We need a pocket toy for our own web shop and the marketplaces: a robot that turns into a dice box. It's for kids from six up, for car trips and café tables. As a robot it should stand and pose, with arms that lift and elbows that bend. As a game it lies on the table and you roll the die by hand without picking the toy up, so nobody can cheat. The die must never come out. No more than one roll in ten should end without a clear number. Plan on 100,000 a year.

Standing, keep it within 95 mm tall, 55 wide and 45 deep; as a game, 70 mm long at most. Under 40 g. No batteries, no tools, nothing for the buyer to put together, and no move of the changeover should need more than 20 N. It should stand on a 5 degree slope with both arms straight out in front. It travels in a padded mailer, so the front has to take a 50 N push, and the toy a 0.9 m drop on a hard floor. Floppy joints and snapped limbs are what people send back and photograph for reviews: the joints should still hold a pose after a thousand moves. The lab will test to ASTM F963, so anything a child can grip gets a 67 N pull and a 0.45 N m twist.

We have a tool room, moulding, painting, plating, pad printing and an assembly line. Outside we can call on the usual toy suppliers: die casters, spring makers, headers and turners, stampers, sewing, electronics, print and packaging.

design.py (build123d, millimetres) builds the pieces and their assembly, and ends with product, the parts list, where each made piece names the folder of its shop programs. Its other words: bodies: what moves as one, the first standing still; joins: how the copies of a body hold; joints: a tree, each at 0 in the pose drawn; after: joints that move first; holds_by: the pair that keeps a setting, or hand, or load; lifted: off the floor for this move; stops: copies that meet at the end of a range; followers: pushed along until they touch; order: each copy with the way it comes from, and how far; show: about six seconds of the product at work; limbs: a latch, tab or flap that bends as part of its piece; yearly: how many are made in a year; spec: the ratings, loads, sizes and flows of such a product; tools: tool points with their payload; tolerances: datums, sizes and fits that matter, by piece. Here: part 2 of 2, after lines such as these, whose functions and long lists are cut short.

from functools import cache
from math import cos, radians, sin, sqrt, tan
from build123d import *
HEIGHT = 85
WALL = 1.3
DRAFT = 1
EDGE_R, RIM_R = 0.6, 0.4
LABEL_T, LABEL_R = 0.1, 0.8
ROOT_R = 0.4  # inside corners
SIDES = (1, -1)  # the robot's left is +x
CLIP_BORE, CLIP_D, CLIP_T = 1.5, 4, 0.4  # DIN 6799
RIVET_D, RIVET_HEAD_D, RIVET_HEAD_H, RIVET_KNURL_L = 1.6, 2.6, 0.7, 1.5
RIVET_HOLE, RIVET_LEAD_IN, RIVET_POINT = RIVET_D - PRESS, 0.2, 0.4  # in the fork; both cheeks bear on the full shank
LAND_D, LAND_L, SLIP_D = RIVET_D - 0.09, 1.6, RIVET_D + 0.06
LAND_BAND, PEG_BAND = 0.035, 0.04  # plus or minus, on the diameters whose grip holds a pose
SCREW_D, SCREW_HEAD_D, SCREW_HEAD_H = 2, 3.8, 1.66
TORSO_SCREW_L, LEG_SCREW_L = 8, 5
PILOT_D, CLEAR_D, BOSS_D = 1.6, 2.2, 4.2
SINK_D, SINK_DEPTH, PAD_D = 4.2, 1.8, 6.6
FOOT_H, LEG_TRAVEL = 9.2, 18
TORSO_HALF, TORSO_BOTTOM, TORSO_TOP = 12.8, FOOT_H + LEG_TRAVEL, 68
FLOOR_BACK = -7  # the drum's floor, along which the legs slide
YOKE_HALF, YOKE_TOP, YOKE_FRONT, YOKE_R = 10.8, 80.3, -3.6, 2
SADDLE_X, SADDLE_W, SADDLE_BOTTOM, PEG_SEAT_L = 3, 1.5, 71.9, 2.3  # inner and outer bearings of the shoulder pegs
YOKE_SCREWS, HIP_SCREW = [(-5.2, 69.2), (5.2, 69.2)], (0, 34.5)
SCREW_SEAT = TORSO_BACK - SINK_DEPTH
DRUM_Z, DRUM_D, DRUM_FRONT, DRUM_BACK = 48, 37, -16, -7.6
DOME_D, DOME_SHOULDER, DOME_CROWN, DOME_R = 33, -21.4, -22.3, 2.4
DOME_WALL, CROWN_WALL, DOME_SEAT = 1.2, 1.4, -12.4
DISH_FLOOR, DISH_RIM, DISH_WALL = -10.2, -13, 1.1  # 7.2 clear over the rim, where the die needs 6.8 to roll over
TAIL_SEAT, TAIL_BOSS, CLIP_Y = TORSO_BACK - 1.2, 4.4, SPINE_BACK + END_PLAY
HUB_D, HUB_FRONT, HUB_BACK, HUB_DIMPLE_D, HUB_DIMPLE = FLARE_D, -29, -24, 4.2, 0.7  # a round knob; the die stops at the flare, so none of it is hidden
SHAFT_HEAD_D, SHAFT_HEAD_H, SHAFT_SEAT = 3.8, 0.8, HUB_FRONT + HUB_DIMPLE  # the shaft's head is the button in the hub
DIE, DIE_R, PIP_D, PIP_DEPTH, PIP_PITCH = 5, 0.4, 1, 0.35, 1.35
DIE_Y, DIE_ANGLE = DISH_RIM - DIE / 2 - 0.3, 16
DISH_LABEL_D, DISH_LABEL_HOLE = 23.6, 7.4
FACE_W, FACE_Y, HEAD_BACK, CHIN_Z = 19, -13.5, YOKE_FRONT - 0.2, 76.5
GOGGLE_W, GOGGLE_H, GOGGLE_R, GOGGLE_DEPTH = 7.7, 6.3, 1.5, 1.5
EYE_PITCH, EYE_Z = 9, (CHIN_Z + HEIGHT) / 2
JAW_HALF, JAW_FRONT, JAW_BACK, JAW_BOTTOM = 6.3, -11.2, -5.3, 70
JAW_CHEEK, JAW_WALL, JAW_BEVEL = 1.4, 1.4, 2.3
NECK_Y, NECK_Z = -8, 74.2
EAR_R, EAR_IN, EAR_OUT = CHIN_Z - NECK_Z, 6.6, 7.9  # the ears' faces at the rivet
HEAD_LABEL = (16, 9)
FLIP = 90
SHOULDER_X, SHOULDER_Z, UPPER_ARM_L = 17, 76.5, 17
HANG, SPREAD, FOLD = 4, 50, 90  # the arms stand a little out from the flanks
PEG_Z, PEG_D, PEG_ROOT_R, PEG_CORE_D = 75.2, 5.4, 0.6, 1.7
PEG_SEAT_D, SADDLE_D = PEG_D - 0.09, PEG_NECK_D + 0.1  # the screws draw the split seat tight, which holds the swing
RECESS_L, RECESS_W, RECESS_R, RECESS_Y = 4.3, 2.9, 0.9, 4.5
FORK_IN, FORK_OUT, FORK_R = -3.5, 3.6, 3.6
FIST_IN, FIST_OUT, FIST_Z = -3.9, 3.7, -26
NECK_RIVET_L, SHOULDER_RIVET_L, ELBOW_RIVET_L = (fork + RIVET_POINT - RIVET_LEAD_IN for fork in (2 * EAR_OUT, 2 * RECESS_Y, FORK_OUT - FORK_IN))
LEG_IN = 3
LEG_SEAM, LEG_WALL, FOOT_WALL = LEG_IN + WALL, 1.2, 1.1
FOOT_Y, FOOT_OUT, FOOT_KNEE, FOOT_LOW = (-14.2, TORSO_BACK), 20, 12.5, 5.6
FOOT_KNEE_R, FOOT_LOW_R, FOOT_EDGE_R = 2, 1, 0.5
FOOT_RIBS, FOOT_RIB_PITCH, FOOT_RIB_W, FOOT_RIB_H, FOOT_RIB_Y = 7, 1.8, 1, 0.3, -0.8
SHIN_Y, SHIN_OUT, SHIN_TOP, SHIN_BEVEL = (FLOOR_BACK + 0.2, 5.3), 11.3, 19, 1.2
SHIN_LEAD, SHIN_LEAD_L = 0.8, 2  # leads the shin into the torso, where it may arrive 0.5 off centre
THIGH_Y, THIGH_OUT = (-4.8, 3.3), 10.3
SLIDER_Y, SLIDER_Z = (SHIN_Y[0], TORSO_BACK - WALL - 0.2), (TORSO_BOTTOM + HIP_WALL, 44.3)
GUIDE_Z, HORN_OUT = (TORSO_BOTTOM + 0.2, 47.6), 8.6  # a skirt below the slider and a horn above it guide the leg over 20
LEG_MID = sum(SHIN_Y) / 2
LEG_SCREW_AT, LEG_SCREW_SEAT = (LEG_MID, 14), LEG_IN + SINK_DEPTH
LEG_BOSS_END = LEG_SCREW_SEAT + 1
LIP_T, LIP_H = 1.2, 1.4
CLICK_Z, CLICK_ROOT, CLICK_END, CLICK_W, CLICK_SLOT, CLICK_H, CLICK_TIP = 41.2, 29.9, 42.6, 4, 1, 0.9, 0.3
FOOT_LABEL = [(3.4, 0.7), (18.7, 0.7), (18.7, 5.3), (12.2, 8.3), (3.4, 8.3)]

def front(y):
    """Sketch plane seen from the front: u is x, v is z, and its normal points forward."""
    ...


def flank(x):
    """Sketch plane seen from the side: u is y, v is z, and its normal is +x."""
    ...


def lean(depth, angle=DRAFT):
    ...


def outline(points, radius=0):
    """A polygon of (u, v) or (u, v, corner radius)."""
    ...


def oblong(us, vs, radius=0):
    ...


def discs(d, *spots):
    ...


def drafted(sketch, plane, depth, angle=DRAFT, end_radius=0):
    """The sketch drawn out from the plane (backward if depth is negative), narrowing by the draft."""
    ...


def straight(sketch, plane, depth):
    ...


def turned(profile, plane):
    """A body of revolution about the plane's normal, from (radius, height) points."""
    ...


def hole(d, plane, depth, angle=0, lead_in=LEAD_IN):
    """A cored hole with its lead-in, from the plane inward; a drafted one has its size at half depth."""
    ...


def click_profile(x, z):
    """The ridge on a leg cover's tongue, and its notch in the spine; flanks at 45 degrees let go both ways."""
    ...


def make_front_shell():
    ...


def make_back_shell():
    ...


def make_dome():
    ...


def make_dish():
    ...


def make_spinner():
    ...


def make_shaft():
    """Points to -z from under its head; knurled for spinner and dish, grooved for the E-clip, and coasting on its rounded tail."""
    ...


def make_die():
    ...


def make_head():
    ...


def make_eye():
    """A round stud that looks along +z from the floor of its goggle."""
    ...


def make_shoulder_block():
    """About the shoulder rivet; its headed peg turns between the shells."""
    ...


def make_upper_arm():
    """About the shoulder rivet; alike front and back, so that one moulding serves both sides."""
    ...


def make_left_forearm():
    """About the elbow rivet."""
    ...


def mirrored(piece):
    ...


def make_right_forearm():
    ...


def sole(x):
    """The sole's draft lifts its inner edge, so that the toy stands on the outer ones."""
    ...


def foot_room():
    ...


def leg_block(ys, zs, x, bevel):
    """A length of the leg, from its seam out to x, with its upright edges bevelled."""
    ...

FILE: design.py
@cache
def make_left_leg():
    seam, knee = flank(LEG_SEAM), (FOOT_KNEE, FOOT_H - lean(FOOT_KNEE - LEG_SEAM))
    slope = Vector(FOOT_OUT - knee[0], 0, FOOT_LOW - knee[1])
    with BuildPart() as leg:
        # Wedge foot with ribs on its slope
        add(straight(outline([(LEG_SEAM, sole(LEG_SEAM)), (FOOT_OUT, 0), (FOOT_OUT, FOOT_LOW, FOOT_LOW_R), (*knee, FOOT_KNEE_R), (LEG_SEAM, FOOT_H)]), front(FOOT_Y[1]), FOOT_Y[1] - FOOT_Y[0]))
        add(drafted(oblong(FOOT_Y, (-1, 2 * FOOT_H)), seam, FOOT_OUT), mode=Mode.INTERSECT)
        ends = leg.faces().filter_by(lambda f: abs(f.normal_at().Y) > 0.9)
        fillet([e for f in ends for e in f.edges() if e.center().Z > 1 and e.center().X > LEG_SEAM + 1], FOOT_EDGE_R)
        top = Plane(Vector(knee[0], FOOT_RIB_Y, knee[1]) + slope / 2, x_dir=slope, z_dir=(-slope.Z, 0, slope.X))
        with BuildSketch(top.offset(-0.1)):
            with GridLocations(0, FOOT_RIB_PITCH, 1, FOOT_RIBS):
                Rectangle(slope.length - 1.4, FOOT_RIB_W + 0.2)
        extrude(amount=FOOT_RIB_H + 0.1, taper=25)

        # Shin with its lead-in
        shin = leg_block(SHIN_Y, (FOOT_H - 1, SHIN_TOP), SHIN_OUT, SHIN_BEVEL)
        shoulder = shin.faces().sort_by(Axis.Z)[-1]
        add(shin.chamfer(SHIN_LEAD, SHIN_LEAD_L, shoulder.edges().sort_by(Axis.X)[1:], shoulder))

        # Thigh, and the slider with skirt and horn, which stay in the torso
        skirt = (SLIDER_Y[0], THIGH_Y[1])
        for ys, zs, x in ((THIGH_Y, (SHIN_TOP - 1, SLIDER_Z[0] + 1), THIGH_OUT), (skirt, (GUIDE_Z[0], SLIDER_Z[0] + 1), SHIN_OUT), (SLIDER_Y, SLIDER_Z, SHIN_OUT), (SLIDER_Y, (SLIDER_Z[1] - 1, GUIDE_Z[1]), HORN_OUT)):
            add(leg_block(ys, zs, x, EDGE_R))

        # Hollow toward the middle, with a boss for the cover's screw
        ys, zs = foot_room()
        with BuildPart(mode=Mode.SUBTRACT):
            add(drafted(oblong(ys, zs), seam, FOOT_OUT - FOOT_WALL - LEG_SEAM))
            add(straight(outline([(FOOT_KNEE - 1, knee[1] - 1), (FOOT_OUT, FOOT_LOW - 1.5), (FOOT_OUT, FOOT_H), (FOOT_KNEE - 1, FOOT_H)]), front(FOOT_Y[1]), FOOT_Y[1] - FOOT_Y[0]), mode=Mode.SUBTRACT)
        for ys, zs, x in ((SHIN_Y, (FOOT_H - 3 * WALL, SHIN_TOP - 0.5), SHIN_OUT), (THIGH_Y, (SHIN_TOP - 3 * WALL, SLIDER_Z[0] + 3 * WALL), THIGH_OUT),
                          (skirt, (GUIDE_Z[0], SLIDER_Z[0] + 3 * WALL), SHIN_OUT), (SLIDER_Y, SLIDER_Z, SHIN_OUT), (SLIDER_Y, (SLIDER_Z[1] - 3 * WALL, GUIDE_Z[1]), HORN_OUT)):
            add(drafted(oblong((ys[0] + LEG_WALL, ys[1] - LEG_WALL), (zs[0] + LEG_WALL, zs[1] - LEG_WALL)), seam, x - LEG_WALL - LEG_SEAM, DRAFT, ROOT_R), mode=Mode.SUBTRACT)
        add(drafted(discs(BOSS_D + 0.2, LEG_SCREW_AT), flank(SHIN_OUT - 1), LEG_BOSS_END - SHIN_OUT + 1))
        add(hole(PILOT_D, Plane((LEG_BOSS_END, *LEG_SCREW_AT), z_dir=(-1, 0, 0)), LEG_SCREW_SEAT + LEG_SCREW_L + 0.55 - LEG_BOSS_END), mode=Mode.SUBTRACT)
    return leg.part


def make_right_leg():
    return mirrored(make_left_leg())


@cache
def make_left_leg_cover():
    """Closes the leg's inner side; the tongue at its top clicks into the spine."""
    shoulder = (SHIN_Y[0] + SHIN_LEAD, SHIN_Y[1] - SHIN_LEAD)
    steps = [(FOOT_Y, sole(LEG_IN), FOOT_H), (SHIN_Y, FOOT_H, SHIN_TOP - SHIN_LEAD_L), (shoulder, SHIN_TOP)]
    front_edge, back_edge = ([(ys[k], z) for ys, *zs in [*steps, (THIGH_Y, SHIN_TOP, hip), (SHIN_Y, hip, GUIDE_Z[1])] for z in zs] for k, hip in enumerate((GUIDE_Z[0], SLIDER_Z[0])))
    tongue = (LEG_MID - CLICK_W / 2, LEG_MID + CLICK_W / 2)
    with BuildPart() as cover:
        add(straight(outline(front_edge + back_edge[::-1]), flank(LEG_IN), WALL))
        with BuildSketch(flank(LEG_IN)):
            add(oblong((tongue[0] - CLICK_SLOT, tongue[1] + CLICK_SLOT), (CLICK_ROOT, CLICK_END + CLICK_SLOT), 0.4))
            add(oblong(tongue, (CLICK_ROOT - 1, CLICK_END), 0.2), mode=Mode.SUBTRACT)
        extrude(amount=WALL, mode=Mode.SUBTRACT)
        add(straight(outline(click_profile(LEG_IN, CLICK_Z)), front(tongue[1]), CLICK_W))

        # Lips that locate it in foot and thigh
        (y0, y1), (z0, z1) = foot_room()
        gap = 0.1
        lips = [((y0 + gap, y0 + gap + LIP_T), (z0 + gap, z1 - gap)), ((y1 - gap - LIP_T, y1 - gap), (z0 + gap, z1 - gap)), ((THIGH_Y[0] + LEG_WALL + gap, THIGH_Y[1] - LEG_WALL - gap), (TORSO_BOTTOM - 1, TORSO_BOTTOM - 1 + LIP_T))]
        add([drafted(oblong(ys, zs), flank(LEG_SEAM), LIP_H, 2) for ys, zs in lips])

        # Sunk seat for the screw
        add(straight(discs(PAD_D, LEG_SCREW_AT), flank(LEG_SEAM), LEG_BOSS_END - LEG_SEAM))
        add(straight(discs(SINK_D, LEG_SCREW_AT), flank(LEG_IN), SINK_DEPTH), mode=Mode.SUBTRACT)
        add(straight(discs(CLEAR_D, LEG_SCREW_AT), flank(LEG_IN), LEG_BOSS_END), mode=Mode.SUBTRACT)
    return cover.part


def make_right_leg_cover():
    return mirrored(make_left_leg_cover())


# ---- Labels, rivets, clip and screws

def label(sketch):
    """Self-adhesive film, stuck by its face z = 0."""
    with BuildPart() as film:
        extrude(sketch, amount=LABEL_T, dir=(0, 0, 1))
    return film.part


def foot_label_corners(side):
    return [(side * x, z, LABEL_R) for x, z in FOOT_LABEL]


def head_label_corners():
    x, y = HEAD_LABEL[0] / 2, HEAD_LABEL[1] / 2
    return [(u, v, LABEL_R) for u, v in ((-x, -y), (x, -y), (x, y), (-x, y))]


def make_left_foot_label():
    return label(outline(foot_label_corners(1)))


def make_right_foot_label():
    return label(outline(foot_label_corners(-1)))


def make_head_label():
    return label(outline(head_label_corners()))


def make_dish_label():
    with BuildSketch() as ring:
        Circle(DISH_LABEL_D / 2)
        Circle(DISH_LABEL_HOLE / 2, mode=Mode.SUBTRACT)
    return label(ring.sketch)


def rivet_profile(length):
    r, head = RIVET_D / 2, RIVET_HEAD_D / 2
    return [(0, RIVET_HEAD_H), (head, RIVET_HEAD_H, 0.55), (head, 0), (r, 0, RIVET_LEAD_IN), (r, RIVET_POINT - length), (r - RIVET_LEAD_IN, -length), (0, -length)]


def drive_rivet(length):
    """A pointed hinge pin, pressed in up to its head; the knurl under the head locks it in the fork, and nothing is rolled over."""
    with BuildPart() as rivet:
        revolve(Plane.XZ * outline(rivet_profile(length)), Axis.Z)
    return rivet.part


def make_neck_rivet():
    return drive_rivet(NECK_RIVET_L)


def make_shoulder_rivet():
    return drive_rivet(SHOULDER_RIVET_L)


def make_elbow_rivet():
    return drive_rivet(ELBOW_RIVET_L)


def make_shaft_clip():
    """E-clip DIN 6799, open toward +x."""
    with BuildPart() as clip:
        with BuildSketch():
            Circle(CLIP_D / 2)
            Circle(CLIP_BORE / 2, mode=Mode.SUBTRACT)
            Rectangle(CLIP_D, 0.85 * CLIP_BORE, align=(Align.MIN, Align.CENTER), mode=Mode.SUBTRACT)
        extrude(amount=CLIP_T)
    return clip.part


def make_screw(length):
    """Pan-head tapping screw with a cross recess."""
    r, head = SCREW_D / 2, SCREW_HEAD_D / 2
    with BuildPart() as screw:
        add(turned([(0, -length), (0.2, -length), (r, 1.6 - length), (r, 0), (head, 0), (head, 0.96), (1.3, SCREW_HEAD_H), (0, SCREW_HEAD_H)], Plane.XY))
        with BuildSketch(Plane.XY.offset(SCREW_HEAD_H)):
            Rectangle(2, 0.5)
            Rectangle(0.5, 2)
        extrude(amount=-0.9, mode=Mode.SUBTRACT)
    return screw.part


def at_shoulder(s, spread=HANG):
    return Location((s * SHOULDER_X, 0, SHOULDER_Z), (0, -s * spread, 0))


def at_elbow(s):
    return at_shoulder(s) * Pos(0, 0, -UPPER_ARM_L)


def outward(s):
    """Turns a piece that serves both sides."""
    return Rot(0, 0, 0 if s > 0 else 180)


def at_foot(s):
    """On the drafted front of a foot."""
    return Pos(s * LEG_SEAM, FOOT_Y[0], 0) * Rot(0, 0, s * DRAFT) * Pos(-s * LEG_SEAM, 0, 0) * Rot(90, 0, 0)


if __name__ == "__main__":
    drum = Pos(0, 0, DRUM_Z)
    die_ring = sqrt((DOME_D / 2 - DOME_WALL - 0.12) ** 2 - (DIE / 2 - DIE_R) ** 2) - DIE / 2
    torso_screw, leg_screw = make_screw(TORSO_SCREW_L), make_screw(LEG_SCREW_L)
    shoulder_rivet, elbow_rivet = make_shoulder_rivet(), make_elbow_rivet()
    assembly = Compound(children=[
        Location() * make_front_shell(),  # Front shell-1
        Location() * make_back_shell(),  # Back shell-1
        *[Location((x, SCREW_SEAT, z), (-90, 0, 0)) * torso_screw for x, z in (*YOKE_SCREWS, HIP_SCREW)],  # Torso screw
        drum * make_dome(),  # Dome-1
        drum * make_dish(),  # Dish-1
        Location((0, DISH_FLOOR, DRUM_Z), (90, 0, 0)) * make_dish_label(),  # Dish label-1
        Location((0, SHAFT_SEAT, DRUM_Z), (90, 0, 0)) * make_shaft(),  # Shaft-1
        Location((0, CLIP_Y, DRUM_Z), (-90, 0, 0)) * make_shaft_clip(),  # Shaft clip-1
        drum * make_spinner(),  # Spinner-1
        drum * Rot(0, DIE_ANGLE, 0) * Pos(0, DIE_Y, -die_ring) * make_die(),  # Die-1
        Location() * make_head(),  # Head-1
        *[Location((s * EYE_PITCH / 2, FACE_Y + GOGGLE_DEPTH, EYE_Z), (90, 0, 0)) * make_eye() for s in SIDES],  # Eye
        Location((0, (FACE_Y + HEAD_BACK) / 2, HEIGHT)) * make_head_label(),  # Head label-1
        Location((EAR_OUT, NECK_Y, NECK_Z), (0, 90, 0)) * make_neck_rivet(),  # Neck rivet-1
        *[at_shoulder(s, 0) * outward(s) * make_shoulder_block() for s in SIDES],  # Shoulder block
        *[at_shoulder(s) * outward(s) * make_upper_arm() for s in SIDES],  # Upper arm
        *[Location((s * SHOULDER_X, -RECESS_Y, SHOULDER_Z), (90, 0, 0)) * shoulder_rivet for s in SIDES],  # Shoulder rivet
        at_elbow(1) * make_left_forearm(),  # Left forearm-1
        at_elbow(-1) * make_right_forearm(),  # Right forearm-1
        *[at_elbow(s) * Location((s * FORK_OUT, 0, 0), (0, s * 90, 0)) * elbow_rivet for s in SIDES],  # Elbow rivet
        Location() * make_left_leg(),  # Left leg-1
        Location() * make_right_leg(),  # Right leg-1
        Location() * make_left_leg_cover(),  # Left leg cover-1
        Location() * make_right_leg_cover(),  # Right leg cover-1
        *[Location((s * LEG_SCREW_SEAT, *LEG_SCREW_AT), (0, -s * 90, 0)) * leg_screw for s in SIDES],  # Leg screw
        at_foot(1) * make_left_foot_label(),  # Left foot label-1
        at_foot(-1) * make_right_foot_label(),  # Right foot label-1
    ])


def made(folder, material="ABS", finish="#1b1b1e plastic", **more):
    return {"folder": folder, "material": material, "finish": finish, **more}


STEEL = "cold-heading steel C10C"
LIMBS = [("left", "Left", 1, 1), ("right", "Right", -1, 2)]  # joint name, piece name, side, copy number
CLICK_SWING = 4.2
PULL, THUMB_PUSH = 67, 50  # newtons: the tension test of toy standard ASTM F963, and a thumb's push
WRENCH = 10  # newtons across the fist: at the shoulder, that standard's torque of 0.45 N m
SEAT_X, JAW_LAND_X = YOKE_HALF - PEG_SEAT_L / 2, JAW_HALF - JAW_CHEEK + LAND_L / 4  # the middle of a peg's seat, and of a cheek's land


def limb_steps(side, name, s, n):
    out, down = [s * cos(radians(HANG)), 0, sin(radians(HANG))], [s * sin(radians(HANG)), 0, -cos(radians(HANG))]
    arm = [{"put": [f"Upper arm-{n}"]},
           {"put": [f"Shoulder block-{n}"], "from": [-s, 0, 0], "travel": 12},
           {"put": [f"Shoulder rivet-{n}"], "from": [0, -1, 0], "travel": 14},
           {"put": [f"{name} forearm-1"], "from": down, "travel": 12},
           {"put": [f"Elbow rivet-{n}"], "from": out, "travel": 12}]
    leg = [{"put": [f"{name} leg-1"]},
           {"put": [f"{name} leg cover-1"], "from": [-s, 0, 0], "travel": 8},
           {"put": [f"Leg screw-{n}"], "from": [-s, 0, 0], "travel": 10},
           {"put": [f"{name} foot label-1"], "from": [0, -1, 0], "travel": 5}]
    return [{"group": f"{side} arm", "steps": arm}, {"put": [f"@{side} arm"], "from": [0, 1, 0], "travel": 20},
            {"group": f"{side} leg", "steps": leg}, {"put": [f"@{side} leg"], "from": [0, 1, 0], "travel": 25}]


def gripping(band, *spots):
    """Round faces, each by a point on its skin, that are held to plus or minus the band."""
    return [{"at": list(at), "size": [-band, band]} for at in spots]


def both(**moves):
    return {f"{side} {joint}": value for side, *_ in LIMBS for joint, value in moves.items()}


# All axes are worked by hand: there is no motor, cell, cable or board. The spinner stands out of the dome and is twirled between finger and thumb.
product = {
    "name": "Dice box robot",
    "yearly": 100000,
    "pieces": {
        "Front shell": made("front_shell"),
        "Back shell": made("back_shell"),
        "Dome": made("dome", "PC", "clear"),
        "Dish": made("dish", finish="chrome"),
        "Spinner": made("spinner", finish="chrome"),
        "Shaft": made("shaft", STEEL, "nickel"),
        "Die": made("die", finish="#e0362c plastic", rattles=True),
        "Head": made("head", finish="chrome"),
        "Eye": made("eye", finish="#1fa83c plastic"),
        "Shoulder block": made("shoulder_block"),
        "Upper arm": made("upper_arm"),
        "Left forearm": made("left_forearm"),
        "Right forearm": made("right_forearm"),
        "Left leg": made("left_leg"),
        "Right leg": made("right_leg"),
        "Left leg cover": made("left_leg_cover"),
        "Right leg cover": made("right_leg_cover"),
        "Dish label": made("dish_label", "PET", "#8d9096 plastic"),
        "Head label": made("head_label", "PET", "#ece6da plastic"),
        "Left foot label": made("left_foot_label", "PET", "#1c5fa8 plastic"),
        "Right foot label": made("right_foot_label", "PET", "#1c5fa8 plastic"),
        **{f"{joint} rivet": made(f"{joint.lower()}_rivet", STEEL, "blackened steel") for joint in ("Neck", "Shoulder", "Elbow")},
        "Shaft clip": {"bought": f"DIN6799 {CLIP_BORE}"},
        "Torso screw": {"bought": f"TAPPING {SCREW_D}x{TORSO_SCREW_L}"},
        "Leg screw": {"bought": f"TAPPING {SCREW_D}x{LEG_SCREW_L}"},
    },
    "bodies": {
        "torso": ["Front shell-1", "Back shell-1", "Dome-1", "Neck rivet-1", "Die-1"],
        "dish": ["Dish-1", "Dish label-1", "Shaft-1", "Shaft clip-1", "Spinner-1"],
        "head": ["Head-1", "Eye-1", "Eye-2", "Head label-1"],
        **{body: copies for side, name, s, n in LIMBS for body, copies in {
            f"{side} shoulder": [f"Shoulder block-{n}"],
            f"{side} upper arm": [f"Upper arm-{n}", f"Shoulder rivet-{n}"],
            f"{side} forearm": [f"{name} forearm-1", f"Elbow rivet-{n}"],
            f"{side} leg": [f"{name} leg-1", f"{name} leg cover-1", f"Leg screw-{n}", f"{name} foot label-1"],
        }.items()},
    },
    "joins": [
        ["Dome-1", "Front shell-1", "snap"],
        ["Neck rivet-1", "Front shell-1", "press"],
        ["Dish-1", "Shaft-1", "press"],
        ["Spinner-1", "Shaft-1", "press"],
        ["Dish label-1", "Dish-1", "glue"],
        ["Head label-1", "Head-1", "glue"],
        *[join for side, name, s, n in LIMBS for join in (
            [f"Eye-{n}", "Head-1", "glue"],
            [f"Shoulder rivet-{n}", f"Upper arm-{n}", "press"],
            [f"Elbow rivet-{n}", f"{name} forearm-1", "press"],
            [f"{name} foot label-1", f"{name} leg-1", "glue"],
        )],
    ],
    "joints": [
        {"name": "spin", "type": "hinge", "on": "torso", "moves": "dish", "at": [0, FLOOR_BACK, DRUM_Z], "axis": [0, 1, 0]},
        {"name": "head flip", "type": "hinge", "on": "torso", "moves": "head", "at": [0, NECK_Y, NECK_Z], "axis": [1, 0, 0], "range": [0, FLIP], "holds_by": ["Neck rivet-1", "Head-1"]},
        *[joint for side, name, s, n in LIMBS for joint in (
            # An arm swings all round once it is spread clear of the drum.
            {"name": f"{side} swing", "type": "hinge", "on": "torso", "moves": f"{side} shoulder", "at": [s * YOKE_HALF, 0, PEG_Z], "axis": [-1, 0, 0],
             "after": {f"{side} spread": 30}, "holds_by": [f"Shoulder block-{n}", "Back shell-1"]},
            {"name": f"{side} spread", "type": "hinge", "on": f"{side} shoulder", "moves": f"{side} upper arm", "at": [s * SHOULDER_X, 0, SHOULDER_Z], "axis": [0, -s, 0],
             "range": [-HANG, SPREAD - HANG], "holds_by": [f"Shoulder rivet-{n}", f"Shoulder block-{n}"]},
            {"name": f"{side} elbow", "type": "hinge", "on": f"{side} upper arm", "moves": f"{side} forearm", "at": list(at_elbow(s).position), "axis": [-cos(radians(HANG)), 0, -s * sin(radians(HANG))],
             "range": [0, FOLD], "after": {f"{side} spread": 30}, "holds_by": [f"Elbow rivet-{n}", f"Upper arm-{n}"]},
            {"name": f"{side} slide", "type": "slide", "on": "torso", "moves": f"{side} leg", "at": [s * (LEG_IN + SHIN_OUT) / 2, LEG_MID, CLICK_Z], "axis": [0, 0, 1],
             "range": [0, LEG_TRAVEL], "lifted": True, "holds_by": [f"{side} click", "Front shell-1"]},
        )],
    ],
    "limbs": [{"name": f"{side} click", "of": f"{name} leg cover-1",
               "box": [[min(s * 2, s * 5), LEG_MID - CLICK_W / 2 - 0.3, CLICK_ROOT + 0.5], [max(s * 2, s * 5), LEG_MID + CLICK_W / 2 + 0.3, CLICK_END + 0.3]],
               "at": [s * (LEG_IN + WALL / 2), LEG_MID, CLICK_ROOT + 0.5], "axis": [0, s, 0], "range": [0, CLICK_SWING]} for side, name, s, n in LIMBS],
    "followers": [{"joint": f"{side} click", "between": [f"{side} click", "Front shell-1"], "toward": -1} for side, name, s, n in LIMBS],
    "stops": [
        {"joint": "head flip", "at": 0, "between": ["Head-1", "Front shell-1"]},
        {"joint": "head flip", "at": FLIP, "between": ["Head-1", "Front shell-1"]},
        *[stop for side, name, s, n in LIMBS for stop in (
            {"joint": f"{side} spread", "at": -HANG, "between": [f"{name} forearm-1", "Back shell-1"]},
            {"joint": f"{side} spread", "at": SPREAD - HANG, "between": [f"Upper arm-{n}", f"Shoulder block-{n}"]},
            {"joint": f"{side} elbow", "at": 0, "between": [f"{name} forearm-1", f"Upper arm-{n}"]},
            {"joint": f"{side} elbow", "at": FOLD, "between": [f"{name} forearm-1", f"Upper arm-{n}"]},
            {"joint": f"{side} slide", "at": 0, "between": [f"{name} leg-1", "Back shell-1"]},
            {"joint": f"{side} slide", "at": LEG_TRAVEL, "between": [f"{name} leg-1", "Back shell-1"]},
        )],
    ],
    "order": [
        {"put": ["Front shell-1"]},
        # The game is built aside, on the shaft's head, and each press ends on a stop.
        {"group": "game", "steps": [{"put": ["Shaft-1"]},
                                    {"put": ["Spinner-1"], "from": [0, 1, 0], "travel": 38},
                                    {"put": ["Dome-1"], "from": [0, 1, 0], "travel": 32},
                                    {"put": ["Die-1"], "from": [0, 1, 0], "travel": 15},
                                    {"group": "dish", "steps": [{"put": ["Dish-1"]}, {"put": ["Dish label-1"], "from": [0, -1, 0], "travel": 12}]},
                                    {"put": ["@dish"], "from": [0, 1, 0], "travel": 28}]},
        {"put": ["@game"], "from": [0, -1, 0], "travel": 26},
        {"put": ["Shaft clip-1"], "from": [-1, 0, 0], "travel": 14},
        {"group": "head", "steps": [{"put": ["Head-1"]}, {"put": ["Eye-1", "Eye-2"], "from": [0, -1, 0], "travel": 6}, {"put": ["Head label-1"], "from": [0, 0, 1], "travel": 5}]},
        {"put": ["@head"], "from": [0, 0, 1], "travel": 15},
        {"put": ["Neck rivet-1"], "from": [1, 0, 0], "travel": 22},
        *[step for limb in LIMBS for step in limb_steps(*limb)],
        {"put": ["Back shell-1"], "from": [0, 1, 0], "travel": 15},
        {"put": ["Torso screw-1", "Torso screw-2", "Torso screw-3"], "from": [0, 1, 0], "travel": 14},
    ],
    "show": [
        {"move": both(spread=SPREAD - HANG), "seconds": 0.7},
        {"move": both(swing=70, elbow=70), "seconds": 0.8},
        {"move": both(swing=0, elbow=0), "seconds": 0.7},
        {"move": both(spread=-HANG), "seconds": 0.5},
        {"move": {"head flip": FLIP, **both(slide=LEG_TRAVEL)}, "seconds": 1},
        {"move": {"spin": 1440}, "seconds": 1.6},
        {"move": {"head flip": 0, **both(slide=0, spread=0)}, "seconds": 0.8},
    ],
    "tools": [{"on": f"{name} forearm-1", "at": list((at_elbow(s) * Pos(0, 0, FIST_Z)).position), "payload_kg": 0} for side, name, s, n in LIMBS],
    # Lands, pegs and seats are tight at both ends of their bands; their cores and cavities are ground to size after the first shots.
    "tolerances": {
        "Head": {"features": gripping(LAND_BAND, *[(s * JAW_LAND_X, NECK_Y, NECK_Z + LAND_D / 2) for s in SIDES])},
        "Upper arm": {"features": gripping(LAND_BAND, (0, 0, LAND_D / 2 - UPPER_ARM_L))},
        "Shoulder block": {"features": gripping(LAND_BAND, (0, 0, LAND_D / 2)) + gripping(PEG_BAND, (SEAT_X - SHOULDER_X, PEG_D / 2, PEG_Z - SHOULDER_Z))},
        **{shell: {"features": gripping(PEG_BAND, *[(s * SEAT_X, way * PEG_SEAT_D / 2, PEG_Z) for s in SIDES])} for shell, way in (("Front shell", -1), ("Back shell", 1))},
    },
    "spec": {
        "size": [None, None, HEIGHT],
        "grams": 28,
        "loads": [
            {"on": "Spinner-1", "newtons": THUMB_PUSH, "way": [0, 1, 0], "at": [0, HUB_FRONT, DRUM_Z]},
            {"on": "Spinner-1", "newtons": PULL, "way": [0, -1, 0], "at": [0, HUB_FRONT, DRUM_Z]},
            {"on": "Dome-1", "newtons": THUMB_PUSH, "way": [0, 1, 0], "at": [0, DOME_CROWN, DRUM_Z + DOME_D / 4]},
            {"on": "Head-1", "newtons": PULL, "way": [0, 0, 1], "at": [0, NECK_Y, HEIGHT]},
            {"on": "Left forearm-1", "newtons": PULL, "way": [sin(radians(HANG)), 0, -cos(radians(HANG))], "at": list((at_elbow(1) * Pos(0, 0, FIST_Z)).position)},
            *[{"on": "Left forearm-1", "newtons": WRENCH, "way": [s * cos(radians(HANG)), 0, s * sin(radians(HANG))], "at": list((at_elbow(1) * Pos(0, 0, FIST_Z)).position)} for s in SIDES],
            {"on": "Left leg-1", "newtons": PULL, "way": [0, 0, -1], "at": [(LEG_IN + SHIN_OUT) / 2, LEG_MID, 0]},
        ],
    },
}
